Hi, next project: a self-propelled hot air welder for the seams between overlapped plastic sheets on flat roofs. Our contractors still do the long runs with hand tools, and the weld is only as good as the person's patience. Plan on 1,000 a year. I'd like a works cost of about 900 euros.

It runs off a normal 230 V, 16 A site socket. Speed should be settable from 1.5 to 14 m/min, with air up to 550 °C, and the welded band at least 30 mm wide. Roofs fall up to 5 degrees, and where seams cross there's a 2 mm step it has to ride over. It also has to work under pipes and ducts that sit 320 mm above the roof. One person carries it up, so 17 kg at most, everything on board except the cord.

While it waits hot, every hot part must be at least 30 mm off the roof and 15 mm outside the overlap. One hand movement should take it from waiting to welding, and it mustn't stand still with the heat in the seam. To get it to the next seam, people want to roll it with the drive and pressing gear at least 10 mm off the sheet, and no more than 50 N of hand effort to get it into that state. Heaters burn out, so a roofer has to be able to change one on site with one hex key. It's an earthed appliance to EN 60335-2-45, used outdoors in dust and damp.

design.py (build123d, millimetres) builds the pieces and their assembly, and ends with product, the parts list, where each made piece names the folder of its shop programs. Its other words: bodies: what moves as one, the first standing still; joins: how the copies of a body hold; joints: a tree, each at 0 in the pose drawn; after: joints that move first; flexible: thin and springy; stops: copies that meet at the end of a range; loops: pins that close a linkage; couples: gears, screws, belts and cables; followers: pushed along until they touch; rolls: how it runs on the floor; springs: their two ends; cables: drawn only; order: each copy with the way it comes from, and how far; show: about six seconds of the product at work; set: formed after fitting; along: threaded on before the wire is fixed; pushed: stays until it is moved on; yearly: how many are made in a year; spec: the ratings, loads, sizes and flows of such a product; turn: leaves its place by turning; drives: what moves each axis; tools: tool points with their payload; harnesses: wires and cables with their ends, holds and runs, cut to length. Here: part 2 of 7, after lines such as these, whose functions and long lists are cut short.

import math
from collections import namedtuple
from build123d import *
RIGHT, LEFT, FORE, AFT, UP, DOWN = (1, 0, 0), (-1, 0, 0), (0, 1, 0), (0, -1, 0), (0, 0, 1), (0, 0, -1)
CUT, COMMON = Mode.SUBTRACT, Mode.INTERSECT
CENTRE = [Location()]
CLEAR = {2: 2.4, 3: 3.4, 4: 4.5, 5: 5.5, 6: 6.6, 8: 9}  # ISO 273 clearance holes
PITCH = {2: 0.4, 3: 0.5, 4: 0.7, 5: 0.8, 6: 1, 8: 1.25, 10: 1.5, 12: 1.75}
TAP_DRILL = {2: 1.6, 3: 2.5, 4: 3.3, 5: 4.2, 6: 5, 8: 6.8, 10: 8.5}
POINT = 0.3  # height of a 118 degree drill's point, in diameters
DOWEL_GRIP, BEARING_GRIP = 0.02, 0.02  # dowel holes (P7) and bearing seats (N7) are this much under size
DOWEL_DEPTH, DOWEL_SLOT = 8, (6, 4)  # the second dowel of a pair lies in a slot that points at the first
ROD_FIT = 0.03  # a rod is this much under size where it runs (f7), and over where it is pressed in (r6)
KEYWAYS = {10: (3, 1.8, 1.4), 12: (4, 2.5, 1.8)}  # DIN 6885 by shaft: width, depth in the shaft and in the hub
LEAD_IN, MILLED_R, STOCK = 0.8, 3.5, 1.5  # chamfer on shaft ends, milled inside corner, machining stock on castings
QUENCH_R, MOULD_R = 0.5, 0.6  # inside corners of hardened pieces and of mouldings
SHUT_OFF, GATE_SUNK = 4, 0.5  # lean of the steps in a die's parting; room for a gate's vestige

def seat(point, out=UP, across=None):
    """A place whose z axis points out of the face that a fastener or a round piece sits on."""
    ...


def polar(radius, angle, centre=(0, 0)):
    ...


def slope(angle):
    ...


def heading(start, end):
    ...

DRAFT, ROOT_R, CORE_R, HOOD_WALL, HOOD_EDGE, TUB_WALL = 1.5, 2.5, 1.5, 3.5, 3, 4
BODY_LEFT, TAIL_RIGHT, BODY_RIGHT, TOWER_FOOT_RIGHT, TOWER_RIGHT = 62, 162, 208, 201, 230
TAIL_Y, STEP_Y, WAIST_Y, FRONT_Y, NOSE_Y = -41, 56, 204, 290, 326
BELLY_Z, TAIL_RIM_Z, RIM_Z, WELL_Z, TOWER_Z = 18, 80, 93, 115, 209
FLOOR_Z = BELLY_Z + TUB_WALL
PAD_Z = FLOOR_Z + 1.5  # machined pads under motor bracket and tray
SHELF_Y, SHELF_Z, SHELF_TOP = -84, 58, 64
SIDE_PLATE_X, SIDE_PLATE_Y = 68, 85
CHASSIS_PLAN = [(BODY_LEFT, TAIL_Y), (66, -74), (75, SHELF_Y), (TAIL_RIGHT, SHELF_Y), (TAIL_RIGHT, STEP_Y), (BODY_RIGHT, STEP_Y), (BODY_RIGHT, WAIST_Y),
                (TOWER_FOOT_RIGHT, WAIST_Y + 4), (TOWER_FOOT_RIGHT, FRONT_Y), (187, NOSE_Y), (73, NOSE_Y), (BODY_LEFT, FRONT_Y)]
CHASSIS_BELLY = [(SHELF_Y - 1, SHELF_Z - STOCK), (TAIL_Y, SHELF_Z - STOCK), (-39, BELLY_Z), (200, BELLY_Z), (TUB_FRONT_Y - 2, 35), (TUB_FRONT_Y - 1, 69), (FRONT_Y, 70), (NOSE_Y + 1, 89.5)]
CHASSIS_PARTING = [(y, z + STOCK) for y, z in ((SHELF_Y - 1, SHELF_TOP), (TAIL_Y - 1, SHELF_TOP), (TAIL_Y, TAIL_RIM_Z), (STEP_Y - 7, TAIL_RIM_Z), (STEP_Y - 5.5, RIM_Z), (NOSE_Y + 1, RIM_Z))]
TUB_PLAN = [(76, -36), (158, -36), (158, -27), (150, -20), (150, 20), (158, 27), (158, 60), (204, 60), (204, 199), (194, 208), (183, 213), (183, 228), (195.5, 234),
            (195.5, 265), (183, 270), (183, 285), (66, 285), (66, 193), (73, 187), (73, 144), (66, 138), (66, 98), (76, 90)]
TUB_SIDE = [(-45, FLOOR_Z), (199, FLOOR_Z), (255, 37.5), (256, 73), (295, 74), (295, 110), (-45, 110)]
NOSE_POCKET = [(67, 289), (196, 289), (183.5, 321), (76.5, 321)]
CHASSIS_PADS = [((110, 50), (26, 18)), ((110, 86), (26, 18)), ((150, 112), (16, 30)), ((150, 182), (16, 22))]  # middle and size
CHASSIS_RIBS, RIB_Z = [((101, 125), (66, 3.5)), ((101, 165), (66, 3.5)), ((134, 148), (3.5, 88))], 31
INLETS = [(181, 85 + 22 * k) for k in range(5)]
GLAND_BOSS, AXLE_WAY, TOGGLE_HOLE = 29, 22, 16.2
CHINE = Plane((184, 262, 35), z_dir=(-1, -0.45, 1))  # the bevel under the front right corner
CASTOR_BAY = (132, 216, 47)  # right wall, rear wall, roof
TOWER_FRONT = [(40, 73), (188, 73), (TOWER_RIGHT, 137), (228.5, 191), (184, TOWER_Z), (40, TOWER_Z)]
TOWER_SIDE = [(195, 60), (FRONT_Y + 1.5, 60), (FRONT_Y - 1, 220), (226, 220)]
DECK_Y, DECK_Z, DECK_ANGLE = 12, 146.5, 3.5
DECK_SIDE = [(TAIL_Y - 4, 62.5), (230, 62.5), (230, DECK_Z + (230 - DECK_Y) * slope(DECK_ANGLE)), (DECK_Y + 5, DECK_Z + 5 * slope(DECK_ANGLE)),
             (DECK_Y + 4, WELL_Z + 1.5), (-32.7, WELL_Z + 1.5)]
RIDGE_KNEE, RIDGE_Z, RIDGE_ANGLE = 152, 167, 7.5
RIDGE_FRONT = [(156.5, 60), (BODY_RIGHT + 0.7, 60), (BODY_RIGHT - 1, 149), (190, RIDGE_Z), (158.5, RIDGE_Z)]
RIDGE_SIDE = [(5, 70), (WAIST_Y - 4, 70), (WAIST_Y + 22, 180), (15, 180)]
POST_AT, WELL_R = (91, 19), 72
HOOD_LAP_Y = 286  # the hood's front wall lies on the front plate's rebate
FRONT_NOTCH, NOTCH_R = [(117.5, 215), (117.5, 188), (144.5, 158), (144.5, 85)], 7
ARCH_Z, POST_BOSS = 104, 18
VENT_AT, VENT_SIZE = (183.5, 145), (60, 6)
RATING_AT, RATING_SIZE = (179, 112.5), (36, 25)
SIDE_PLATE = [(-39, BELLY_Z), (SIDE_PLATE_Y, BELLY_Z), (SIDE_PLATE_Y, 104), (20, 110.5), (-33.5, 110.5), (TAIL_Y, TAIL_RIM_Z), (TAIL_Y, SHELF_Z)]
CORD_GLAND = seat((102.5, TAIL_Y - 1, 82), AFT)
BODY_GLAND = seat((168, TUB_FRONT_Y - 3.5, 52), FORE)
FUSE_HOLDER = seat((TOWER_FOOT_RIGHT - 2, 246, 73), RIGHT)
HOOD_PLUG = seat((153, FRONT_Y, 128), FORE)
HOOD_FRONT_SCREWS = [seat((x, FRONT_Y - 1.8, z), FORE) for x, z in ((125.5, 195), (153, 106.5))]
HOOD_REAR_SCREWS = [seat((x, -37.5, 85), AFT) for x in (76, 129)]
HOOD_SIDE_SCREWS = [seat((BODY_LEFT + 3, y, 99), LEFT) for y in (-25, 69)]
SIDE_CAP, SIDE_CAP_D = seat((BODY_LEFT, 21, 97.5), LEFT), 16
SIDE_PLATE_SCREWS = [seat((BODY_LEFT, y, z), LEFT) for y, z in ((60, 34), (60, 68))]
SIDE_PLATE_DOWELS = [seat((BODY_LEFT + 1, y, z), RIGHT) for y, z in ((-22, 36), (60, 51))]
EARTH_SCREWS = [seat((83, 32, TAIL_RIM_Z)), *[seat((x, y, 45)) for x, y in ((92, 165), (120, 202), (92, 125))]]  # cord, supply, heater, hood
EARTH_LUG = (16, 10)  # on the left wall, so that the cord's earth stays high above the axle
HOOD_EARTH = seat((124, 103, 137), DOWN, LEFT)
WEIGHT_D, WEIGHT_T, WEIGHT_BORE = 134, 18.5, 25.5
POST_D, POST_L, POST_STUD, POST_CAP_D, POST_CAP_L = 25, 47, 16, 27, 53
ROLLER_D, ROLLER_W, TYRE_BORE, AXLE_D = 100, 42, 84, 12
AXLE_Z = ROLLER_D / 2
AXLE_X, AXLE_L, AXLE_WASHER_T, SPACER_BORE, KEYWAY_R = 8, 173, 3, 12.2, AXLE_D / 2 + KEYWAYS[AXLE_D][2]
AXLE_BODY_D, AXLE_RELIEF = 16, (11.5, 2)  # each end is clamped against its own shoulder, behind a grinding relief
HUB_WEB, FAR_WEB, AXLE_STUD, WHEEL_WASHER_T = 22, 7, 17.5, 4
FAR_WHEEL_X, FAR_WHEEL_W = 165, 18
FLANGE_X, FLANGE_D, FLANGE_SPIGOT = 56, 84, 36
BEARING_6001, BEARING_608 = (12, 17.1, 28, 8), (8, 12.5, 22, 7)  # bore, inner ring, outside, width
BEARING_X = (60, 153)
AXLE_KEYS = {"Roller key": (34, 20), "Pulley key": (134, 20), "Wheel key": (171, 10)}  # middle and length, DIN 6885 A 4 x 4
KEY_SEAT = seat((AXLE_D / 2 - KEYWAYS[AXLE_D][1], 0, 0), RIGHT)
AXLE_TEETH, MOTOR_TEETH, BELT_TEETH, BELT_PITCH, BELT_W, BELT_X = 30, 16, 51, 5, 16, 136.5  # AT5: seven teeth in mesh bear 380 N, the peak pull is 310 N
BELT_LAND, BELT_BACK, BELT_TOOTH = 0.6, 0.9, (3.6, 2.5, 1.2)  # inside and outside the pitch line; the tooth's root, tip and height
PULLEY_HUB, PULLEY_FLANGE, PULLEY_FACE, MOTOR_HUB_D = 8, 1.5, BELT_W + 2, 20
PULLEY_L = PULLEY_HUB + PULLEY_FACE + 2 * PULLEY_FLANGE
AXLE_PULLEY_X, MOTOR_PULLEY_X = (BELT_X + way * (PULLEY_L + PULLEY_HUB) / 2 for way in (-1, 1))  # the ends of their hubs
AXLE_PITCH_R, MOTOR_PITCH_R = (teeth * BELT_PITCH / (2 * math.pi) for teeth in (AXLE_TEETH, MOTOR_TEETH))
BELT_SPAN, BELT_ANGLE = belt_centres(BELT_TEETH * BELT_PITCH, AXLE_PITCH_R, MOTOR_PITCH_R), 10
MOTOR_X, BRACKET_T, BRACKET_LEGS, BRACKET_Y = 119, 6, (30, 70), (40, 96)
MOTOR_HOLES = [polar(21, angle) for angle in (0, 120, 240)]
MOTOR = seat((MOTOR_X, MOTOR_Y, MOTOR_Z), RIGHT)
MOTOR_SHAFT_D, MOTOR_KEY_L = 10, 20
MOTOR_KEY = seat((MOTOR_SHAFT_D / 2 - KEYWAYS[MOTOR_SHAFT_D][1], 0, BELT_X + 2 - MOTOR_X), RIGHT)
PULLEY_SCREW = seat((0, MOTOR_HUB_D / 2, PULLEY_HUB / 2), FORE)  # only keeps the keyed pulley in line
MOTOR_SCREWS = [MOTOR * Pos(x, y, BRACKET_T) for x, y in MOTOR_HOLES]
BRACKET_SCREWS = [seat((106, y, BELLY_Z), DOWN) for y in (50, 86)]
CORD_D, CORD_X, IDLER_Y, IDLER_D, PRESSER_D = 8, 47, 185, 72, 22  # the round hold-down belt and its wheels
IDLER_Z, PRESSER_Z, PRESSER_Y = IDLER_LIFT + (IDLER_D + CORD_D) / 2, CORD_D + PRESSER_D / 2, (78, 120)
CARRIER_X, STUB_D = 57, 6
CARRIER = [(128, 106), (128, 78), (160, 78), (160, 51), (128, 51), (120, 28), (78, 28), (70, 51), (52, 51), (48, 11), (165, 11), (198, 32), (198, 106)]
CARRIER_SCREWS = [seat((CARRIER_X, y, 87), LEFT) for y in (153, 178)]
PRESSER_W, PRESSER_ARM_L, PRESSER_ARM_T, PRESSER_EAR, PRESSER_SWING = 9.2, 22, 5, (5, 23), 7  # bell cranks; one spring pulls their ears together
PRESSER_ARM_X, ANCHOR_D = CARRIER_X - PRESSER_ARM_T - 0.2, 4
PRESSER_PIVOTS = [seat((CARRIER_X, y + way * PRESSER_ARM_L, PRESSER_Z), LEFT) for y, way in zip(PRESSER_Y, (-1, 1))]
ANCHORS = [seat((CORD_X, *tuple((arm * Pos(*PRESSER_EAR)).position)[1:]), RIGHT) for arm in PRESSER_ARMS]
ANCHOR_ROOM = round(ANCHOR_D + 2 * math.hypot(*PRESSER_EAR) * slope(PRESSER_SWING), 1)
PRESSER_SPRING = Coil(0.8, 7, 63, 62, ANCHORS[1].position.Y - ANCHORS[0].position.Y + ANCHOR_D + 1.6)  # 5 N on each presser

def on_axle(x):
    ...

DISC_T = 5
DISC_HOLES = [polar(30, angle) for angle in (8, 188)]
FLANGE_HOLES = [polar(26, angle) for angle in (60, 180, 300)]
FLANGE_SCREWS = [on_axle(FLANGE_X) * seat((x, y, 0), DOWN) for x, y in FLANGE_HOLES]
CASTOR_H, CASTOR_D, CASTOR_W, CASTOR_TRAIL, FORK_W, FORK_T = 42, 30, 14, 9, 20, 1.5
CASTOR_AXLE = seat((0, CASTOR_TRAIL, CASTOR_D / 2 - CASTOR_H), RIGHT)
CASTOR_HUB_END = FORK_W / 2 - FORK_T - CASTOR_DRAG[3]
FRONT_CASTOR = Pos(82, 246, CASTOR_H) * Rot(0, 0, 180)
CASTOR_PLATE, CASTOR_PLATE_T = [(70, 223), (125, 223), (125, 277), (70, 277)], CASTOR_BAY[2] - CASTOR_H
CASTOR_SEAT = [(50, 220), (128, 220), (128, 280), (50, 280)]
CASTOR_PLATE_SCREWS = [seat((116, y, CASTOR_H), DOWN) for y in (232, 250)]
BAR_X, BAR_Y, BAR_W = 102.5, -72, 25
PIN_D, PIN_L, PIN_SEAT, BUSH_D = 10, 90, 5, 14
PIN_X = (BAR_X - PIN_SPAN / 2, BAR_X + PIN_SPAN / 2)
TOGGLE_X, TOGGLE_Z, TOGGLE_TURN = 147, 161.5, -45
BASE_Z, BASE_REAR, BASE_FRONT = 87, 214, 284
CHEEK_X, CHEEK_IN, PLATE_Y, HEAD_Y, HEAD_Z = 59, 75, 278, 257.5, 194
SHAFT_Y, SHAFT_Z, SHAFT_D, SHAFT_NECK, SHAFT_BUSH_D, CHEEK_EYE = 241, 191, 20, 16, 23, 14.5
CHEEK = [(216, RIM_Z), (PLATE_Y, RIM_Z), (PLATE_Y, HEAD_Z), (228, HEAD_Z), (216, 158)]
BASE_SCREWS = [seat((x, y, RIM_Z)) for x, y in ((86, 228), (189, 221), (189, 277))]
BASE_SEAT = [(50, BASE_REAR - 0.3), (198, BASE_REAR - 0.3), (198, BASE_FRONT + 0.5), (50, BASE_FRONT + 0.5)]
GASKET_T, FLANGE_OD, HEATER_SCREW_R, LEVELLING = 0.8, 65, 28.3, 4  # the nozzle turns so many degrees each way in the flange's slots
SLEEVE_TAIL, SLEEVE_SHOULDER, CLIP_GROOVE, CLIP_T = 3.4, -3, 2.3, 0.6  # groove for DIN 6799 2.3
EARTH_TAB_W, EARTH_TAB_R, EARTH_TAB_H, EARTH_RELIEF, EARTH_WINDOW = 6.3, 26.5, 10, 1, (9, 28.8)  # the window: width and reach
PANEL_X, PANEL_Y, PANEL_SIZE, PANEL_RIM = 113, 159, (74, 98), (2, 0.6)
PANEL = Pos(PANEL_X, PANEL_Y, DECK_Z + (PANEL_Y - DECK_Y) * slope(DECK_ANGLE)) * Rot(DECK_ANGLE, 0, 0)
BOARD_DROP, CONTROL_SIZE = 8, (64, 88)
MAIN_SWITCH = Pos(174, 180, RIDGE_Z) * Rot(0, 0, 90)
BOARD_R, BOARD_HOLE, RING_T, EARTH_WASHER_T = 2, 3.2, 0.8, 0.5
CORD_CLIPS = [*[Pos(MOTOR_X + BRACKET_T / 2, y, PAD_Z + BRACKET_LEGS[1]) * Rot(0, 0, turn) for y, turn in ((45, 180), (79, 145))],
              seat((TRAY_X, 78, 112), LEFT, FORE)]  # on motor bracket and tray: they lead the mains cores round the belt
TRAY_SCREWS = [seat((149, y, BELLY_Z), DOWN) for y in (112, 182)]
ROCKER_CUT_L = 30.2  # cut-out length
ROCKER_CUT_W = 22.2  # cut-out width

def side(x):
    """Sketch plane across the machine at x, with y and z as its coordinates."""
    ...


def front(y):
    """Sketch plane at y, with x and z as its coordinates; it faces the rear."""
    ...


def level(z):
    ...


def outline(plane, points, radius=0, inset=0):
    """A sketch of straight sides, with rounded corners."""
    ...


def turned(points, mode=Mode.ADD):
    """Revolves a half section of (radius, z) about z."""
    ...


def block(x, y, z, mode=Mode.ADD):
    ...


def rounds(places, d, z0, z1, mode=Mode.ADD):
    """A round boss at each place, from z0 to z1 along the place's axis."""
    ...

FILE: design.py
def holes(places, d, z0, z1):
    rounds(places, d, z0, z1, CUT)


def drilled(places, d, depth):
    """Blind holes that end in the drill's point."""
    holes(places, d, -depth, 0)
    with Locations(*places), Locations((0, 0, -depth - POINT * d / 2)):
        Cone(0, d / 2, POINT * d, mode=CUT)


def tapped(places, m, depth):
    """Blind threads; the tap drill goes three pitches further."""
    holes(places, m, -depth, 0)
    drilled(places, TAP_DRILL[m], depth + 3 * PITCH[m])


def reamed(places, d, depth):
    """Blind reamed holes over their pilot holes."""
    holes(places, d, -depth, 0)
    drilled(places, round(d - 0.2, 1), depth + 1)


def dowel_slot(place, z0, z1):
    """A slot along the place's y, H8 across its flanks."""
    with BuildSketch(place * Pos(0, 0, z0)) as slot:
        SlotOverall(*DOWEL_SLOT, rotation=90)
    extrude(slot.sketch, z1 - z0, mode=CUT)


def cored(places, d, z0, z1, mode=CUT):
    """Moulded holes: their pins have that size halfway, and taper from z0 to z1."""
    taper = abs(z1 - z0) * slope(0.6) / 2
    with Locations(*places), Locations(seat((0, 0, (z0 + z1) / 2), UP if z1 > z0 else DOWN)):
        Cone(d / 2 + taper, d / 2 - taper, abs(z1 - z0), mode=mode)


def stud(m, shoulder, tip, pitch=None):
    """Half section of a threaded end, from its shoulder to its tip, with relief and chamfer."""
    pitch = pitch or PITCH[m]
    root, step = m / 2 - 0.7 * pitch, math.copysign(pitch, tip - shoulder)
    return [(root, shoulder), (root, shoulder + 2 * step), (m / 2, shoulder + 2 * step), (m / 2, tip - 0.7 * step), (root, tip)]


def corners(sketch, *points):
    """The corners of a sketch that lie nearest to the points."""
    return [sketch.vertices().sort_by_distance((*point, 0))[0] for point in points]


def edges_at(part, *points):
    """The edges of a part that pass nearest to the points."""
    return [part.edges().sort_by_distance(point)[0] for point in points]


def root_fillets(part, z, radius=MOULD_R):
    """Rounds the roots of all that stands on a moulding's level face."""
    floor = max((face for face in part.faces().filter_by(Plane.XY) if abs(face.center().Z - z) < 0.01), key=lambda face: face.area)
    fillet([edge for wire in floor.inner_wires() for edge in wire.edges()], radius)


def gate_flat(radius, angle):
    """Sinks a moulding's gate below its rim, so that the vestige stays clear of the bore round it."""
    split(bisect_by=Plane((*polar(radius - GATE_SUNK, angle), 0), z_dir=(*polar(-1, angle), 0)))


def countersinks(places, m, depth):
    """Clearance holes for ISO 10642 screws."""
    with Locations(*places):
        CounterSinkHole(CLEAR[m] / 2, 1.12 * m, depth, 90)


def hexagon(across, z0, z1, mode=Mode.ADD):
    extrude(outline(level(z0), [polar(across / math.sqrt(3), 60 * k) for k in range(6)]), z1 - z0, mode=mode)


def keyway(z0, z1, bore=AXLE_D):
    """DIN 6885 keyway in a hub."""
    width, _, depth = KEYWAYS[bore]
    block((0, bore / 2 + depth), (-width / 2, width / 2), (z0, z1), CUT)


def key_seat(place, length, shaft=AXLE_D):
    """DIN 6885 keyway in a shaft."""
    with BuildSketch(place) as slot:
        SlotOverall(length, KEYWAYS[shaft][0])
    extrude(slot.sketch, shaft / 2, mode=CUT)


def ring(outside, bore, length):
    with BuildPart() as part:
        rounds(CENTRE, outside, 0, length)
        holes(CENTRE, bore, 0, length)
    return part.part


def sleeve(outside, bore, length, lead=0.3):
    with BuildPart() as part:
        add(pin(outside, length, lead))
        holes(CENTRE, bore, 0, length)
    return part.part


def pin(d, length, lead=0.4):
    with BuildPart() as part:
        rounds(CENTRE, d, 0, length)
        chamfer(part.edges().filter_by(GeomType.CIRCLE), lead)
    return part.part


# ---- Standard parts

def make_screw(name):
    """A screw by its standard and size, such as ISO4762 M5x16."""
    standard, size = name.split()
    d, length = (float(number) for number in size.lstrip("M").split("x"))
    with BuildPart() as screw:
        rounds(CENTRE, d, -length, 0)
        chamfer(screw.edges().sort_by(Axis.Z)[0], 0.1 * d)
        if standard == "ISO4762":
            top, key = d, {2: 1.5, 3: 2.5}.get(d, d - 1)
            rounds(CENTRE, {2: 3.8}.get(d, 1.5 * d + 1), 0, top)
            chamfer(screw.edges().sort_by(Axis.Z)[-1], 0.08 * d)
        elif standard == "ISO10642":
            top, key = 0, {3: 2, 4: 2.5, 5: 3, 6: 4}[d]
            turned([(0, 0), (1.12 * d, 0), (d / 2, -0.62 * d), (0, -0.62 * d)])
        elif standard == "ISO4026":
            top, key = 0, d / 2
        else:
            top, key = (0.55 if standard == "ISO7380" else 0.82) * d, 0.62 * d
            rounds(CENTRE, 1.9 * d, 0, top)
            fillet(screw.edges().sort_by(Axis.Z)[-1], 0.45 * d)
        hexagon(key, top - 0.45 * d, top, CUT)
    return screw.part


def make_nut(d, across, height):
    with BuildPart() as nut:
        hexagon(across, 0, height)
        holes(CENTRE, d, 0, height)
    return nut.part


def make_lock_nut():
    """ISO 7040 M8."""
    with BuildPart() as nut:
        add(make_nut(8, 13, 6.8))
        turned([(4, 6.8), (6.1, 6.8), (6.1, 8.3), (5.2, 9.2), (4, 9.2)])
    return nut.part


def make_earth_washer():
    """Toothed lock washer DIN 6797 A 4.3, pressed flat."""
    with BuildPart() as washer:
        with BuildSketch():
            Circle(4)
            Circle(2.15, mode=CUT)
            with PolarLocations(4, 8):
                Rectangle(2, 1.2, mode=CUT)
        extrude(amount=EARTH_WASHER_T)
    return washer.part


def make_hood_tab():
    """Flat tab 6.3 x 0.8 with an M4 eye."""
    with BuildPart() as tab:
        with BuildSketch():
            Circle(4)
            Rectangle(15, EARTH_TAB_W, align=(Align.MIN, Align.CENTER))
            Circle(2.15, mode=CUT)
        extrude(amount=RING_T)
    return tab.part


def make_spring_anchor():
    """Grooved pin ISO 8746 4 x 16, about the spring's eye."""
    r, head = ANCHOR_D / 2, -PRESSER_SPRING.outer / 2
    with BuildPart() as anchor:
        rounds(CENTRE, 7, head - 2.4, head)
        fillet(anchor.edges().sort_by(Axis.Z)[0], 2)
        turned([(0, head), (r, head), (r, head + 15.5), (r - 0.3, head + 16), (0, head + 16)])
    return anchor.part


def make_inner_ring(bearing):
    return ring(bearing[1], bearing[0], bearing[3])


def make_outer_ring(bearing):
    return ring(bearing[2], bearing[1] + 0.1, bearing[3])


def make_key(length, shaft=AXLE_D):
    width = KEYWAYS[shaft][0]
    with BuildPart() as key:
        with BuildSketch():
            SlotOverall(length, width)
        extrude(amount=width)
        chamfer(key.edges().filter_by(Plane.XY), 0.2)
    return key.part


def make_spring_pin(length):
    """ISO 8752, 4 mm."""
    with BuildPart() as tube:
        rounds(CENTRE, 4, -length, 0)
        chamfer(tube.edges().filter_by(GeomType.CIRCLE), 0.75, 0.4)
        holes(CENTRE, 2.4, -length, 0)
        block((-0.24, 0.24), (-3, 0), (-length, 0), CUT)
    return tube.part


def make_circlip():
    """DIN 471 16 x 1."""
    with BuildPart() as clip:
        rounds([(0, 0.45)], 18.7, 0, 1)
        rounds([(-3.4, -8.9), (3.4, -8.9)], 3.5, 0, 1)
        holes([(-3.4, -9), (3.4, -9)], 1.7, 0, 1)
        holes(CENTRE, 15.2, 0, 1)
        block((-1.7, 1.7), (-12, 0), (0, 1), CUT)
    return clip.part


def make_e_clip(groove, outside, thickness=CLIP_T):
    """DIN 6799."""
    gap, r = 0.42 * groove, outside / 2 + 0.05
    with BuildPart() as clip:
        add(ring(outside, groove, thickness))
        extrude(outline(Plane.XY, [(0, gap), (gap, gap), (r, 0.7 * r), (r, -0.7 * r), (gap, -gap), (0, -gap)]), thickness, mode=CUT)
    return clip.part


def make_disc_spring(outside, bore, thickness, height):
    """DIN 2093, as it is pressed."""
    with BuildPart() as spring:
        turned([(outside / 2, 0), (outside / 2, thickness), (bore / 2, height), (bore / 2, height - thickness)])
    return spring.part


def make_insert(d, length):
    with BuildPart() as insert:
        rounds(CENTRE, d + 1, -length, 0)
        holes(CENTRE, d, -length, 0)
    return insert.part


def make_headed_insert():
    with BuildPart() as insert:
        add([make_insert(4, 6), ring(7, 4, GASKET_T)])
    return insert.part


def make_rivet(d, grip):
    """A flat-headed shoulder rivet as set, about the middle of its grip."""
    with BuildPart() as rivet:
        rounds(CENTRE, d + 2.5, -grip / 2 - 1.2, grip / 2 + 1.2)
        fillet(rivet.edges().filter_by(GeomType.CIRCLE), 0.9)
        holes(CENTRE, d + 3, -grip / 2, grip / 2)
        rounds(CENTRE, d, -grip / 2, grip / 2)
    return rivet.part


# ---- Chassis and hood

def cast_boss(top, foot):
    """A drafted boss, pad or rib from its top face down to a level floor, with a fillet round its root."""
    reach = top.bounding_box()
    with BuildPart(mode=Mode.PRIVATE) as boss:
        block((reach.min.X - 9, reach.max.X + 9), (reach.min.Y - 9, reach.max.Y + 9), (foot - 1, foot))
        extrude(top, foot - reach.min.Z, taper=-DRAFT)
        fillet([edge for wire in boss.faces().filter_by(Plane.XY).sort_by(Axis.Z)[1].inner_wires() for edge in wire.edges()], ROOT_R)
        split(bisect_by=level(foot))
    add(boss.part)


def pad_top(at, size, z, radius):
    with BuildSketch(level(z)) as top, Locations(at):
        RectangleRounded(*size, radius) if size else Circle(radius)
    return top.sketch


def castor_bay(wall):
    """The room over the front castor, or with a wall the hump that it makes in the tub."""
    x, y, z = CASTOR_BAY
    with BuildPart() as bay:
        extrude(outline(level(z - STOCK + wall), [(30, y - wall), (x + wall, y - wall), (x + wall, 300), (30, 300)], 8 + wall), -40, taper=-2 * DRAFT)
        fillet(bay.edges().group_by(Axis.Z)[-1], ROOT_R + wall)
    return bay.part


def chassis_room():
    """The tub's inside, as the upper die forms it."""
    with BuildPart() as room:
        extrude(outline(level(RIM_Z + STOCK), TUB_PLAN, 5.5), -76, taper=DRAFT)
        extrude(outline(side(50), TUB_SIDE, 5), 170, mode=COMMON)
        fillet(room.edges(Select.NEW), ROOT_R)
        add(castor_bay(TUB_WALL + 1), mode=CUT)
        fillet(room.edges(Select.NEW), ROOT_R)
        split(bisect_by=CHINE.offset(TUB_WALL))
    return room.part


def chassis_outside():
    top = RIM_Z + STOCK
    with BuildPart() as nose:  # cored from below
        extrude(outline(level(66), NOSE_POCKET, 6), RIM_Z - TUB_WALL - 66, taper=2 * DRAFT)
        fillet(nose.edges().group_by(Axis.Z)[-1], ROOT_R)
    with BuildPart() as body:
        extrude(outline(level(top), CHASSIS_PLAN, 6), BELLY_Z - top, taper=DRAFT)
        fillet(body.edges().group_by(Axis.Z)[0], 3.5)
        with BuildSketch(side(50)) as flank:
            Polygon(*CHASSIS_BELLY, *CHASSIS_PARTING[::-1], align=None)
            fillet(corners(flank, *CHASSIS_BELLY[1:6]), 4)
        extrude(amount=170, mode=COMMON)
        add([castor_bay(0), nose.part], mode=CUT)
        split(bisect_by=CHINE)
        extrude(outline(level(top), [(50, -38), (64.5, -38), (64.5, 82), (50, 82)], 3), -80, taper=-DRAFT, mode=CUT)  # under the side plate's seat
        extrude(outline(level(top), [(BODY_LEFT - STOCK, 144), (65, 141), (65, 190), (BODY_LEFT - STOCK, 187)]), -15.5, taper=DRAFT)  # the belt carrier's pad
    return body.part


def chassis_casting():
    """As it leaves the die, with stock on the faces that are machined."""
    hump = CASTOR_BAY[2] - STOCK + TUB_WALL + 1
    with BuildPart() as gland:
        with BuildSketch(front(TAIL_Y + 12)), Locations((CORD_GLAND.position.X, CORD_GLAND.position.Z)):
            Circle(GLAND_BOSS / 2)
            Polygon(*[(way * (GLAND_BOSS / 2 + drop * slope(DRAFT)), -drop) for way, drop in ((-1, 0), (-1, 61), (1, 61), (1, 0))], align=None)
        extrude(amount=20)
        extrude(outline(side(80), [(-43.5, 98), (-44.4, 62), (-38, 62), (-37, 21), (-32.5, 21), (-34.5, 98)]), 50, mode=COMMON)
    with BuildPart() as casting:
        add(chassis_outside())
        add(chassis_room(), mode=CUT)
        add(gland.part)
        # Lugs, bosses, pads and ribs
        for place in HOOD_REAR_SCREWS:
            extrude(pad_top((place.position.X, -31.8), (9, 8.6), 90, 2), FLOOR_Z - 91, taper=-1)
        fillet(edges_at(casting, *[(x, -35, 53) for x in (87, 118, 124, 134)], (CORD_GLAND.position.X, -44.5, SHELF_TOP + STOCK)), CORE_R)
        for place, top in ((CASTOR_PLATE_SCREWS[0], CASTOR_BAY[2] + 20), (BASE_SCREWS[0], BASE_Z + STOCK)):
            cast_boss(pad_top(tuple(place.position)[:2], None, top, 6), hump)
        cast_boss(pad_top(tuple(CASTOR_PLATE_SCREWS[1].position + (0, 2))[:2], (11, 15), CASTOR_BAY[2] + 20, 3), hump)
        cast_boss(pad_top(tuple(EARTH_SCREWS[0].position - ((EARTH_LUG[0] - EARTH_LUG[1]) / 2, 0))[:2], EARTH_LUG, TAIL_RIM_Z + STOCK, 4), FLOOR_Z)
        for place in EARTH_SCREWS[1:]:
            cast_boss(pad_top(tuple(place.position)[:2], None, place.position.Z + STOCK, 5), FLOOR_Z)
        for at, size in CHASSIS_PADS:
            cast_boss(pad_top(at, size, PAD_Z + STOCK, 4), FLOOR_Z)
        for at, size in CHASSIS_RIBS:
            cast_boss(pad_top(at, size, RIB_Z, 1.4), FLOOR_Z)
    return casting.part


def make_chassis():
    with BuildPart() as chassis:
        add(chassis_casting())
        # Rim, shelf and seats
        block((50, 220), (0, 340), (RIM_Z, 100), CUT)
        with BuildSketch(level(TAIL_RIM_Z)):
            Polygon((50, -50), (220, -50), (220, STEP_Y), (50, STEP_Y), align=None)
            with Locations(*[(place.position.X, place.position.Y + 3) for place in HOOD_REAR_SCREWS]):
                Rectangle(9.6, 7.4, align=(Align.CENTER, Align.MIN), mode=CUT)
            with Locations((CORD_GLAND.position.X, -40)):
                Rectangle(GLAND_BOSS + 0.2, 16, mode=CUT)
        extrude(amount=20, mode=CUT)
        block((50, 220), (-90, CORD_GLAND.position.Y), (SHELF_TOP, 100), CUT)
        block((50, 220), (-90, BAR_Y + 17), (50, SHELF_Z), CUT)
        block((50, SIDE_PLATE_X), (CORD_GLAND.position.Y, SIDE_PLATE_Y + 0.3), (0, 100), CUT)
        block((50, BODY_LEFT), (130, 200), (70, 100), CUT)
        extrude(outline(level(BASE_Z), BASE_SEAT, 4.5), 10, mode=CUT)
        extrude(outline(level(CASTOR_BAY[2]), CASTOR_SEAT, 8.5), -CASTOR_PLATE_T, mode=CUT)
        holes(EARTH_SCREWS[1:], 12, 0, 3)
        for at, size in CHASSIS_PADS:
            extrude(pad_top(at, (size[0] + 2, size[1] + 2), PAD_Z, 4), 3, mode=CUT)
        # Bores and threads
        holes([on_axle(0)], AXLE_WAY, 60, 170)
        holes([on_axle(BEARING_X[1])], BEARING_6001[2] - BEARING_GRIP, -0.5, 12)
        holes([BODY_GLAND], 29, 0, 3)
        holes([FUSE_HOLDER], 18, 0, 3)
        holes([CORD_GLAND, BODY_GLAND], 20, -12, 1)  # M20 x 1.5
        holes([FUSE_HOLDER], 12, -8, 1)  # M12 x 1
        holes([(x, BAR_Y) for x in PIN_X], BUSH_D, SHELF_Z, SHELF_TOP)
        holes([(TOGGLE_X, BAR_Y)], TOGGLE_HOLE, SHELF_Z, SHELF_TOP)
        holes(SIDE_PLATE_SCREWS + CARRIER_SCREWS, 5, -20, 0)
        holes(SIDE_PLATE_DOWELS, 4 - DOWEL_GRIP, 0, 18)
        holes(FLANGE_SCREWS, 4, -23, 0)
        tapped(BASE_SCREWS, 5, 18)
        tapped(CASTOR_PLATE_SCREWS, 5, 18)
        tapped(EARTH_SCREWS, 4, 10)
        holes(HOOD_REAR_SCREWS, 4, -12, 0)
        holes(TRAY_SCREWS, CLEAR[4], -6, 0)
        with BuildSketch(*BRACKET_SCREWS):  # slots that tension the toothed belt
            SlotOverall(9.5, CLEAR[5], rotation=90)
        extrude(amount=-6, mode=CUT)
        with BuildSketch(level(BELLY_Z)), Locations(*INLETS):  # air rises from here past the supply to the hood's vent
            SlotOverall(22, 4.5)
        extrude(amount=TUB_WALL, mode=CUT)
    return chassis.part


def hood_bodies(wall):
    """Tower, deck and ridge: the hood's outside, or with a wall the room inside it."""
    flank = Plane((BODY_LEFT + wall, 0, RIM_Z), z_dir=(1, 0, -slope(1)))
    radius = CORE_R if wall else HOOD_EDGE
    with BuildPart() as tower:
        extrude(outline(front(300), TOWER_FRONT, inset=wall), 120)
        extrude(outline(side(30), [(y + wall if y > HOOD_LAP_Y else y, z) for y, z in TOWER_SIDE], inset=wall), 220, mode=COMMON)
        split(bisect_by=flank)
        if wall:
            split(bisect_by=front(HOOD_LAP_Y))
        fillet(tower.edges(), radius)
    with BuildPart() as deck:
        extrude(outline(side(50), DECK_SIDE, inset=wall), 130)
        split(bisect_by=flank)
        split(bisect_by=Plane((TAIL_RIGHT - wall, 0, TAIL_RIM_Z), z_dir=(-1, 0, -slope(1))))
        fillet([edge for edge in deck.edges() if edge.center().X < 150 or edge.center().Y < DECK_Y + 10], radius)
    with BuildPart() as ridge:
        section = outline(front(RIDGE_KNEE), RIDGE_FRONT, radius, wall)
        extrude(section, 100, dir=FORE)
        extrude(section, 170, dir=(0, *polar(-1, RIDGE_ANGLE)))
        extrude(outline(side(140), RIDGE_SIDE, inset=wall), 80, mode=COMMON)
        fillet([edge for edge in ridge.faces().sort_by(Axis.Y)[0].edges() if edge.center().Z > RIM_Z], radius - 0.5)
    return [tower.part, deck.part, ridge.part]


def weight_well(wall):
    """The round recess that the weights lie in."""
    with BuildPart() as well:
        with Locations((*POST_AT, WELL_Z - wall)):
            Cone(WELL_R + wall, WELL_R + wall + 2, 60, align=(Align.CENTER, Align.CENTER, Align.MIN))
        fillet(well.edges().group_by(Axis.Z)[0], ROOT_R + wall)
    return well.part


def cheek_outline(x, gap=0):
    with BuildSketch(side(x)) as sketch:
        add(outline(Plane.XY, CHEEK, inset=-gap))
        with Locations((SHAFT_Y, SHAFT_Z)):
            Circle(CHEEK_EYE + gap)
        fillet(corners(sketch, (SHAFT_Y - CHEEK_EYE, SHAFT_Z), (SHAFT_Y + CHEEK_EYE, HEAD_Z)), MILLED_R - gap)
    return sketch.sketch


def well_blend():
    """The fillet where the well's wall meets the deck's underside."""
    deck = Plane(PANEL).offset(-HOOD_WALL)
    with BuildPart() as blend:
        with BuildSketch(deck):
            Circle(4 * WELL_R)
        extrude(amount=1)
        add(weight_well(HOOD_WALL))
        fillet(blend.edges(Select.NEW).sort_by(Axis.Z)[0], ROOT_R)
        block((50, TAIL_RIGHT - 4), (STEP_Y, 120), (DECK_Z - 12, DECK_Z + 12), COMMON)
    return blend.part


def earth_boss():
    """Hangs from the deck, for the hood's earth lead."""
    with BuildPart() as boss:
        with BuildSketch(Plane(PANEL).offset(-HOOD_WALL)), Locations((HOOD_EARTH.position.X - PANEL_X, HOOD_EARTH.position.Y - PANEL_Y)):
            Circle(12)
        extrude(amount=3)
        extrude(pad_top(tuple(HOOD_EARTH.position)[:2], None, HOOD_EARTH.position.Z - STOCK, 4.5), 15, taper=-DRAFT)
        fillet(boss.edges(Select.NEW), ROOT_R)
    return boss.part


def well_underside():
    """The well's wall with the post's boss, ribbed to the hood's walls."""
    roof = WELL_Z - HOOD_WALL
    with BuildPart() as well:
        add(weight_well(HOOD_WALL))
        with Locations((*POST_AT, WELL_Z - POST_BOSS)):
            Cone(10, 11, POST_BOSS, align=(Align.CENTER, Align.CENTER, Align.MIN))
        extrude(outline(front(POST_AT[1]), [(60, roof + 1), (60, roof - 9), (100, roof - 12), (TAIL_RIGHT - 3.5, roof - 4), (TAIL_RIGHT - 3.5, roof + 1)]), HOOD_WALL / 2, both=True)
        extrude(outline(side(POST_AT[0]), [(POST_AT[1], roof + 1), (POST_AT[1], roof - 12), (-36, roof - 3), (-36, roof + 1)]), HOOD_WALL / 2, both=True)
        fillet(well.faces().filter_by(Plane.XY).sort_by(Axis.Z)[1].inner_wires()[0].edges(), CORE_R)
        add(well_blend())
    return well.part


def hood_room():
    """The hood's inside, as the sand core forms it."""
    roof, bulkhead, lining = WELL_Z - HOOD_WALL, STEP_Y + HOOD_WALL, SIDE_PLATE_X + 2.5
    with BuildPart() as passage:
        extrude(outline(front(232), RIDGE_FRONT, CORE_R, HOOD_WALL), 36)
        extrude(outline(front(232), TOWER_FRONT, inset=HOOD_WALL), 36, mode=COMMON)
    with BuildPart() as aisle:  # between deck and ridge
        extrude(outline(side(150), DECK_SIDE, inset=HOOD_WALL), 14)
        block((150, 164), (STEP_Y, 225), (70, 170), COMMON)
    with BuildPart() as room:
        add([*hood_bodies(HOOD_WALL), passage.part, aisle.part])
        block((50, lining), (-50, SIDE_PLATE_Y + 4), (60, 120), CUT)
        block((TAIL_RIGHT - 4, 215), (STEP_Y, bulkhead), (60, 160), CUT)  # between far wheel and electrics
        block((TAIL_RIGHT - 4, TAIL_RIGHT + 0.5), (0, STEP_Y), (60, 160), CUT)
        add([well_underside(), earth_boss()], mode=CUT)
        with Locations(*HOOD_SIDE_SCREWS):
            block((-5.5, 20), (-9, 9), (-15, 0), CUT)
        with Locations(*HOOD_REAR_SCREWS):
            block((-8, 8), (-10, 16), (-3, 5), CUT)
        fillet(edges_at(room, (204, bulkhead, 104), (196, bulkhead, 143), (176, bulkhead, 151), (65, SIDE_PLATE_Y + 4, 91), (lining, 41, roof), (lining, 0, roof),
                        *[(lining, y, z) for y, z in ((-25, 94), (-16, 102), (60, 102), (69, 94), (78, 102))]), CORE_R)
    return room.part


def hood_outside():
    with BuildPart() as body:
        add(hood_bodies(0))
        add(weight_well(0), mode=CUT)
        add(below_rim(2 * STOCK), mode=CUT)
        fillet(edges_at(body, (158, 187, 157), (112, 214, 159), (175, 216, RIDGE_Z)), 2)  # where deck, ridge and tower meet
    return body.part


def below_rim(stock):
    """All that lies under the hood's rim, which steps down at the tail like the chassis; as cast, the step leans."""
    x, y = TAIL_RIGHT + 0.5 + stock, STEP_Y - 0.3 + stock
    with BuildPart() as below:
        block((0, 290), (-110, 350), (40, RIM_Z - stock))
        extrude(outline(level(TAIL_RIM_Z - stock), [(40, -70), (x, -70), (x, y), (40, y)]), RIM_Z - TAIL_RIM_Z, taper=-SHUT_OFF if stock else 0, mode=CUT)
    return below.part


def hood_notch(stock):
    """The opening for the front plate."""
    with BuildPart() as notch:
        extrude(outline(front(300), [(40, 75), (40, 225), (FRONT_NOTCH[0][0], 225), *FRONT_NOTCH[1:3], (FRONT_NOTCH[3][0], 75)], NOTCH_R, stock), 300 - HEAD_Y + 0.3 - stock)
    return notch.part


def hood_casting():
    with BuildPart() as casting:
        add(hood_outside())
        for hollow in (hood_room(), below_rim(STOCK), hood_notch(STOCK)):
            add(hollow, mode=CUT)
    return casting.part


def make_hood():
    with BuildPart() as hood:
        add(hood_casting())
        add(below_rim(0), mode=CUT)
        add(hood_notch(0), mode=CUT)
        block((TAIL_RIGHT + 0.5, FAR_WHEEL_X + FAR_WHEEL_W + 3), (0, 20), (RIM_Z, ARCH_Z), CUT)  # over the far wheel
        # Openings for side plate, tower cheek and cord gland
        extrude(outline(side(50), [(-60, 60), (SIDE_PLATE_Y, 60), *SIDE_PLATE[2:4], (-60, SIDE_PLATE[3][1])], MILLED_R, -0.3), SIDE_PLATE_X - 50, mode=CUT)
        extrude(cheek_outline(50, 0.3), CHEEK_IN + 0.3 - 50, mode=CUT)
        with BuildSketch(CORD_GLAND), Locations((0, -5)):
            SlotOverall(GLAND_BOSS + 10.6, GLAND_BOSS + 0.6, rotation=90)
        extrude(amount=-10, mode=CUT)
        # Panel, main switch, vent, plates
        with BuildSketch(PANEL * Pos(0, 0, -1)):
            RectangleRounded(PANEL_SIZE[0] + 0.4, PANEL_SIZE[1] + 0.4, 3)
        extrude(amount=3, mode=CUT)
        with BuildSketch(PANEL):
            RectangleRounded(CONTROL_SIZE[0] + 2, CONTROL_SIZE[1] + 2, 3)
        extrude(amount=-6, mode=CUT)
        with BuildSketch(MAIN_SWITCH):
            RectangleRounded(ROCKER_CUT_L + 0.2, ROCKER_CUT_W, 1.5)
        extrude(amount=-6, mode=CUT)
        with BuildSketch(MAIN_SWITCH * Pos(0, 0, -2.5)):  # thinner where the switch snaps in
            SlotOverall(42, 18)
        extrude(amount=-3, mode=CUT)
        with BuildSketch(front(295)), Locations(VENT_AT):
            SlotOverall(*VENT_SIZE)
        extrude(amount=12, mode=CUT)
        with BuildSketch(front(FRONT_Y - 0.5)), Locations(RATING_AT):
            RectangleRounded(RATING_SIZE[0] + 1, RATING_SIZE[1] + 1, 2.5)
        extrude(amount=-3, mode=CUT)
        # Screw seats
        with BuildSketch(*HOOD_REAR_SCREWS), Locations((0, 2)):
            RectangleRounded(9, 24, 3)
        extrude(amount=6, mode=CUT)
        holes([*HOOD_FRONT_SCREWS, HOOD_PLUG], 9.5, 0, 3)
        holes(HOOD_FRONT_SCREWS + HOOD_REAR_SCREWS, CLEAR[4], -4, 1)
        holes([HOOD_PLUG], 6.5, -6, 1)
        holes(HOOD_SIDE_SCREWS, 5, -16, 0)
        holes([POST_AT], 10, WELL_Z - POST_BOSS, WELL_Z)
        holes([HOOD_EARTH], 12, 0, 3)
        tapped([HOOD_EARTH], 4, 8)
    return hood.part


def make_side_plate():
    with BuildPart() as plate:
        extrude(outline(side(BODY_LEFT), SIDE_PLATE, MILLED_R), SIDE_PLATE_X - BODY_LEFT)
        holes([on_axle(BODY_LEFT)], FLANGE_SPIGOT, 0, 6)  # H7, for the bearing flange's spigot
        holes([SIDE_CAP], SIDE_CAP_D, -3, 0)
        holes(FLANGE_SCREWS, CLEAR[4], -13, 0)
        countersinks(SIDE_PLATE_SCREWS, 5, 7)
        holes(SIDE_PLATE_DOWELS[:1], 4, -1, 5)  # H7
        dowel_slot(SIDE_PLATE_DOWELS[1], -1, 5)
        holes(HOOD_SIDE_SCREWS, CLEAR[5], -4, 0)
        holes(HOOD_SIDE_SCREWS, 10, 0, 4)
    return plate.part


def make_label(size):
    with BuildPart() as label:
        with BuildSketch():
            RectangleRounded(*size, 1)
        extrude(amount=0.8)
    return label.part


def make_hood_plug():
    with BuildPart() as plug:
        turned([(0, -6), (2.9, -6), (3.6, -4.1), (3.2, -4.1), (3.2, 0), (4.2, 0), (3.6, 1.4), (0, 1.8)])
    return plug.part


def make_side_cap():
    r = SIDE_CAP_D / 2
    with BuildPart() as cap:
        turned([(0, 0), (r - 1.2, 0), (r - 1.2, -2.8), (r - 0.3, -2.8), (r + 0.15, -2.2), (r + 0.15, 0), (r + 1, 0), (r + 0.6, 1), (0, 1.4)])
    return cap.part


def weight_casting():
    with BuildPart() as weight:
        rounds(CENTRE, WEIGHT_D, 0, WEIGHT_T)
        fillet(weight.edges().filter_by(GeomType.CIRCLE), 9)
        for face, inward in ((0, 5.5), (WEIGHT_T, -3)):  # the web is sunk between hub and rim
            turned([(24, face), (26.5, face + inward), (48.5, face + inward), (51, face)], CUT)
        fillet([edge for edge in weight.edges().filter_by(GeomType.CIRCLE) if 20 < edge.radius < 52], 3)
    return weight.part


def make_weight():
    with BuildPart() as weight:
        add(weight_casting())
        holes(CENTRE, WEIGHT_BORE, 0, WEIGHT_T)
    return weight.part


def make_weight_post():
    r = POST_D / 2
    with BuildPart() as post:  # M10 at both ends
        turned([(0, -POST_STUD), *stud(10, 0, -POST_STUD)[::-1], (r - 0.8, 0), (r, 0.8), (r, POST_L - 0.8), (r - 0.8, POST_L), *stud(10, POST_L, POST_L + POST_STUD), (0, POST_L + POST_STUD)])
        holes([seat((0, 0, 12), RIGHT)], 6, -15, 15)  # for a tommy bar
    return post.part


def make_post_cap():
    with BuildPart() as cap:
        add(pin(POST_CAP_D, POST_CAP_L, 0.8))
        tapped([seat((0, 0, 0), DOWN)], 10, POST_STUD + 3)
    return cap.part


# ---- Drive

def make_axle():
    left, right, r, (neck, relief) = SIDE_PLATE_X - AXLE_X, AXLE_PULLEY_X - AXLE_X, AXLE_D / 2, AXLE_RELIEF
    with BuildPart() as axle:
        turned([(0, 0), (r - LEAD_IN, 0), (r, LEAD_IN), (r, left - relief), (neck / 2, left - relief), (neck / 2, right + relief), (r, right + relief),
                (r, AXLE_L - LEAD_IN), (r - LEAD_IN, AXLE_L), *stud(8, AXLE_L, AXLE_L + AXLE_STUD), (0, AXLE_L + AXLE_STUD)])
        add(Pos(0, 0, left) * pin(AXLE_BODY_D, right - left, 0.3))
        for middle, key_length in AXLE_KEYS.values():
            key_seat(Pos(0, 0, middle - AXLE_X) * KEY_SEAT, key_length)
        tapped([seat((0, 0, 0), DOWN)], 5, 14)
    return axle.part


def belt_groove(pitch_d, z):
    with Locations((0, 0, z)):
        Torus(pitch_d / 2 + 0.2, CORD_D / 2 + 0.2, mode=CUT)

def make_roller_hub():
    r, bore, rim, face, end, floor = TYRE_BORE / 2, AXLE_D / 2, 45, FLANGE_X - 1, BEARING_X[0], AXLE_X - 0.5
    with BuildPart() as hub:
        turned([(12.5, 0), (r - 1, 0), (r, 1), (r, ROLLER_W), (rim, ROLLER_W), (rim, face - 1), (rim - 1, face), (8.5, face), (8.5, end),
                (bore + 0.5, end), (bore, end - 0.5), (bore, floor), (12, floor), (12, 0.5)])
        turned([(15, face), (15, HUB_WEB), (36, HUB_WEB), (36, face)], CUT)  # relief
        belt_groove(ROLLER_D - CORD_D, CORD_X)
        keyway(0, end)
        tapped([seat((x, y, 0), DOWN) for x, y in DISC_HOLES], 4, 9)
    return hub.part


def make_tyre(width):
    with BuildPart() as tyre:
        rounds(CENTRE, ROLLER_D, 0, width)
        fillet(tyre.edges().filter_by(GeomType.CIRCLE), 1.5)
        holes(CENTRE, TYRE_BORE, 0, width)
    return tyre.part


def make_roller_disc():
    with BuildPart() as disc:
        rounds(CENTRE, TYRE_BORE + 1, 0, DISC_T)
        chamfer(disc.edges().sort_by(Axis.Z)[0], 1.5)
        countersinks([seat((x, y, 0), DOWN) for x, y in DISC_HOLES], 4, DISC_T)
    return disc.part


def make_far_hub():
    r, bore, collar = TYRE_BORE / 2, AXLE_D / 2, BEARING_X[1] + BEARING_6001[3] - FAR_WHEEL_X
    with BuildPart() as hub:
        turned([(bore, collar + 0.5), (bore + 0.5, collar), (8.5, collar), (8.5, 0), (r - 0.5, 0), (r, 0.5), (r, FAR_WHEEL_W - 1), (r - 1, FAR_WHEEL_W), (bore, FAR_WHEEL_W)])
        turned([(14, FAR_WHEEL_W), (14, FAR_WEB), (36, FAR_WEB), (36, FAR_WHEEL_W)], CUT)
        keyway(collar, FAR_WHEEL_W)
    return hub.part


def make_bearing_flange():
    face, end, shoulder, r, spigot = BODY_LEFT - FLANGE_X, SIDE_PLATE_X - FLANGE_X, BEARING_X[0] - FLANGE_X, BEARING_6001[2] / 2 - BEARING_GRIP / 2, FLANGE_SPIGOT / 2 - 0.02
    with BuildPart() as flange:
        turned([(11, 0), (FLANGE_D / 2 - 1, 0), (FLANGE_D / 2, 1), (FLANGE_D / 2, face), (spigot, face), (spigot, end - 0.5), (spigot - 0.5, end),
                (r + 0.3, end), (r, end - 0.6), (r, shoulder), (11, shoulder)])
        countersinks([seat((x, y, 0), DOWN) for x, y in FLANGE_HOLES], 4, face)
    return flange.part


def make_pulley(teeth, bore, hub_d, flange_d, first_groove):  # AT5
    tip, (root, crest, height) = teeth * BELT_PITCH / (2 * math.pi) - BELT_LAND, BELT_TOOTH
    with BuildPart() as pulley:
        with BuildSketch(level(PULLEY_HUB + PULLEY_FLANGE)):
            Circle(tip)
            with PolarLocations(tip, teeth, first_groove):
                Polygon((0.1, root / 2 + 0.1), (-height, crest / 2), (-height, -crest / 2), (0.1, -root / 2 - 0.1), align=None, mode=CUT)
        extrude(amount=PULLEY_FACE)
        rounds([(0, 0, PULLEY_HUB), (0, 0, PULLEY_L - PULLEY_FLANGE)], flange_d, 0, PULLEY_FLANGE)
        rounds(CENTRE, hub_d, 0, PULLEY_HUB)
        holes(CENTRE, bore, 0, PULLEY_L)
        keyway(0, PULLEY_L, bore)
        if bore == MOTOR_SHAFT_D:
            holes([PULLEY_SCREW], 4, -hub_d / 2, 0)
    return pulley.part


def belt_point(s, h):
    """The point that lies s along the toothed belt from the back of the axle pulley, and h outside its pitch line."""
    r1, r2, whole = AXLE_PITCH_R, MOTOR_PITCH_R, BELT_TEETH * BELT_PITCH
    if s % whole > whole / 2:
        x, y = belt_point(whole - s % whole, h)
        return x, -y
    lean = math.asin((r1 - r2) / BELT_SPAN)
    wrap, run = r1 * (math.pi / 2 + lean), BELT_SPAN * math.cos(lean)
    if s < wrap:
        return polar(r1 + h, 180 - math.degrees(s / r1))
    if s < wrap + run:
        return polar(s - wrap, -math.degrees(lean), polar(r1 + h, 90 - math.degrees(lean)))
    return polar(r2 + h, math.degrees((whole / 2 - s) / r2), (BELT_SPAN, 0))


def belt_loop(*wheels):
    """The taut line round wheels, each a centre and a radius, taken anticlockwise."""
    runs = list(zip(wheels, [*wheels[1:], wheels[0]]))
    sides = [heading(a, b) - math.degrees(math.acos((ra - rb) / math.dist(a, b))) for (a, ra), (b, rb) in runs]
    with BuildLine() as loop:
        for ((a, ra), (b, rb)), on, off in zip(runs, sides, [*sides[1:], sides[0]]):
            Line(polar(ra, on, a), polar(rb, on, b))
            CenterArc(b, rb, on, (off - on) % 360)
    return loop.wire()


def make_toothed_belt():
    root, crest, height = BELT_TOOTH
    tooth = [(-root / 2, 0.05 - BELT_LAND), (-crest / 2, -BELT_LAND - height), (crest / 2, -BELT_LAND - height), (root / 2, 0.05 - BELT_LAND)]
    with BuildPart() as belt:
        extrude(Face(belt_loop(((0, 0), AXLE_PITCH_R + BELT_BACK), ((BELT_SPAN, 0), MOTOR_PITCH_R + BELT_BACK))), BELT_W / 2, both=True)
        extrude(outline(Plane.XY, [belt_point(k * BELT_PITCH + s, h) for k in range(BELT_TEETH) for s, h in tooth]), BELT_W, both=True, mode=CUT)
    return belt.part


def make_round_belt():
    path = belt_loop(((0, AXLE_Z), (ROLLER_D - CORD_D) / 2), ((PRESSER_Y[1], PRESSER_Z), (PRESSER_D + CORD_D) / 2), ((IDLER_Y, IDLER_Z), IDLER_D / 2))
    with BuildPart() as belt:
        with BuildSketch(Plane(path @ 0, z_dir=path % 0)):
            Circle(CORD_D / 2)
        sweep(path=path)
    return belt.part


def make_gear_motor():
    """Worm gearbox, motor and encoder; the output stands on z, the motor lies along -y."""
    can = [seat((19, -30, -18), AFT)]
    with BuildPart() as motor:
        rounds(CENTRE, 50, -31, -3)  # round the worm wheel
        fillet(motor.edges().filter_by(GeomType.CIRCLE), 2.5)
        rounds(MOTOR_HOLES, 12, -33, 0)
        rounds(CENTRE, 22, -36, 0)
        rounds(can, 22, -57, 0)  # round the worm
        rounds(can, 34, -6, 0)
        add(can[0] * pin(48, 86, 2))
        add(can[0] * Pos(0, 0, 72) * ring(50, 47, 0.8), mode=CUT)  # joint of can and brush cap
        add(can[0] * Pos(0, 0, 84) * pin(36, 16, 1.5))
        holes(CENTRE, MOTOR_SHAFT_D + 0.1, -24, 0)
        holes(MOTOR_HOLES, 5, -12, 0)
    return motor.part


def make_gear_motor_shaft():
    with BuildPart() as shaft:
        rounds(CENTRE, MOTOR_SHAFT_D, -23.9, MOTOR_PULLEY_X - MOTOR_X)
        key_seat(MOTOR_KEY, MOTOR_KEY_L, MOTOR_SHAFT_D)
    return shaft.part


def make_motor_bracket():  # cut from angle
    back, top, toe = MOTOR_X + BRACKET_T, PAD_Z + BRACKET_LEGS[1], MOTOR_X + BRACKET_T - BRACKET_LEGS[0]
    with BuildPart() as bracket:
        extrude(outline(front(BRACKET_Y[1]), [(toe, PAD_Z), (back, PAD_Z), (back, top), (MOTOR_X, top), (MOTOR_X, PAD_Z + BRACKET_T), (toe, PAD_Z + BRACKET_T)]), BRACKET_Y[1] - BRACKET_Y[0])
        holes([MOTOR], 12, 0, BRACKET_T)
        countersinks(MOTOR_SCREWS, 5, BRACKET_T)
        holes(BRACKET_SCREWS, 5, -13, 0)
        tapped(CORD_CLIPS[:2], 3, 9)
    return bracket.part


def make_belt_carrier():
    with BuildPart() as carrier:
        extrude(outline(side(CARRIER_X), CARRIER, 5), BODY_LEFT - CARRIER_X)
        with BuildSketch(*CARRIER_SCREWS):  # slots that tension the round belt
            SlotOverall(11.5, CLEAR[5], rotation=90)
        extrude(amount=-5, mode=CUT)
        holes([seat((CARRIER_X, IDLER_Y, IDLER_Z), RIGHT)], 5, 0, 5)
        holes(PRESSER_PIVOTS, 5, -5, 0)
        holes(ANCHORS, ANCHOR_ROOM, 0, BODY_LEFT - CORD_X)  # these stop the presser arms
    return carrier.part


def make_idler():
    r, bore = IDLER_D / 2, (BEARING_608[2] - 0.01) / 2  # M7
    with BuildPart() as idler:
        turned([(bore, -5.4), (bore + 0.3, -6), (r - 0.5, -6), (r, -5.5), (r, 5.5), (r - 0.5, 6), (9, 6), (9, 2), (bore, 2)])
        belt_groove(IDLER_D, 0)
    return idler.part


def make_idler_spacer():
    """Its journal is a little shorter than the bearing, so that the screw clamps the inner ring."""
    with BuildPart() as spacer:
        rounds(CENTRE, BEARING_608[0] - ROD_FIT, 0.2 - BEARING_608[3], 0)
        chamfer(spacer.edges().sort_by(Axis.Z)[0], 0.3)
        add(pin(12, 8, 0.3))
        holes(CENTRE, 5.1, -BEARING_608[3], 8)
    return spacer.part


def make_presser():
    with BuildPart() as presser:
        Cylinder(PRESSER_D / 2 + 2, PRESSER_W)
        chamfer(presser.edges().filter_by(GeomType.CIRCLE), 0.3)
        belt_groove(PRESSER_D + CORD_D, 0)
        Hole(STUB_D / 2)
    return presser.part


def make_presser_arm():
    with BuildPart() as arm:
        with BuildSketch() as plan:
            for tip in ((PRESSER_ARM_L, 0), PRESSER_EAR):
                SlotCenterPoint(Vector(tip) / 2, tip, 11)
            Circle(6.5)
            fillet(corners(plan, (7, 5.5)), 4)
        extrude(amount=PRESSER_ARM_T)
        for at, d in (((0, 0), STUB_D), ((PRESSER_ARM_L, 0), 5), (PRESSER_EAR, ANCHOR_D)):
            holes([at], d, 0, PRESSER_ARM_T)
    return arm.part


def make_stub_axle(journal, thread):
    """A journal between a slotted head and an M5 end; the shoulder lies on z = 0."""
    r = STUB_D / 2 - 0.03
    with BuildPart() as axle:
        turned([(0, -thread), *stud(5, 0, -thread)[::-1], (r, 0), (r, journal), (5, journal), (5, journal + 1.5), (4, journal + 2.5), (0, journal + 2.5)])
        block((-6, 6), (-0.8, 0.8), (journal + 1.2, journal + 3), CUT)
    return axle.part


# ---- Castors and lift

def make_castor_head():
    with BuildPart() as head:
        turned([(3, 0), (11, 0), (14, -3), (6, -3), (6, -9), (9, -9), (9, -11), (3, -11)])
    return head.part


def make_castor_fork():
    axle, half = tuple(CASTOR_AXLE.position)[1:], FORK_W / 2
    leg = [(-10, -6), (axle[0] + 7, -6), (axle[0] + 7, axle[1] - 6), (axle[0] - 5, axle[1] - 6), (0, -17), (-10, -12)]
    with BuildPart() as fork:
        with BuildSketch(side(-half), side(half - FORK_T)) as cheek:
            add(outline(Plane.XY, leg))
            fillet(corners(cheek, *leg[1:5]), 5)
        extrude(amount=FORK_T)
        turned([(6.1, -3.1), (14.5, -3.1), (16.5, -5), (16.5, -7), (15, -8), (15, -9.5), (13.5, -11.5), (9.3, -11.5), (9.3, -8.9), (6.1, -8.9)])
        holes(CENTRE, 18.6, -11.5, -8.9)
        add(CASTOR_AXLE * Pos(0, 0, half) * make_screw("ISO7380 M5x25"))
        add(CASTOR_AXLE * Pos(0, 0, -half - 3) * make_nut(4, 8, 3))
    return fork.part


def make_castor_wheel():
    with BuildPart() as wheel:
        Cylinder(CASTOR_D / 2, CASTOR_W)
        fillet(wheel.edges().filter_by(GeomType.CIRCLE), 2)
        holes([(0, 0, way * CASTOR_W / 2) for way in (-1, 1)], CASTOR_D - 9, -1.5, 1.5)
        rounds(CENTRE, 11, FORK_T - FORK_W / 2, CASTOR_HUB_END)  # leaves room for the disc spring
        Hole(2.55)
    return wheel.part


def make_castor_plate():
    with BuildPart() as plate:
        extrude(outline(level(CASTOR_H), CASTOR_PLATE, 3), CASTOR_PLATE_T)
        countersinks(CASTOR_PLATE_SCREWS, 5, CASTOR_PLATE_T)
        countersinks([FRONT_CASTOR * Pos(0, 0, CASTOR_PLATE_T)], 6, CASTOR_PLATE_T)
    return plate.part
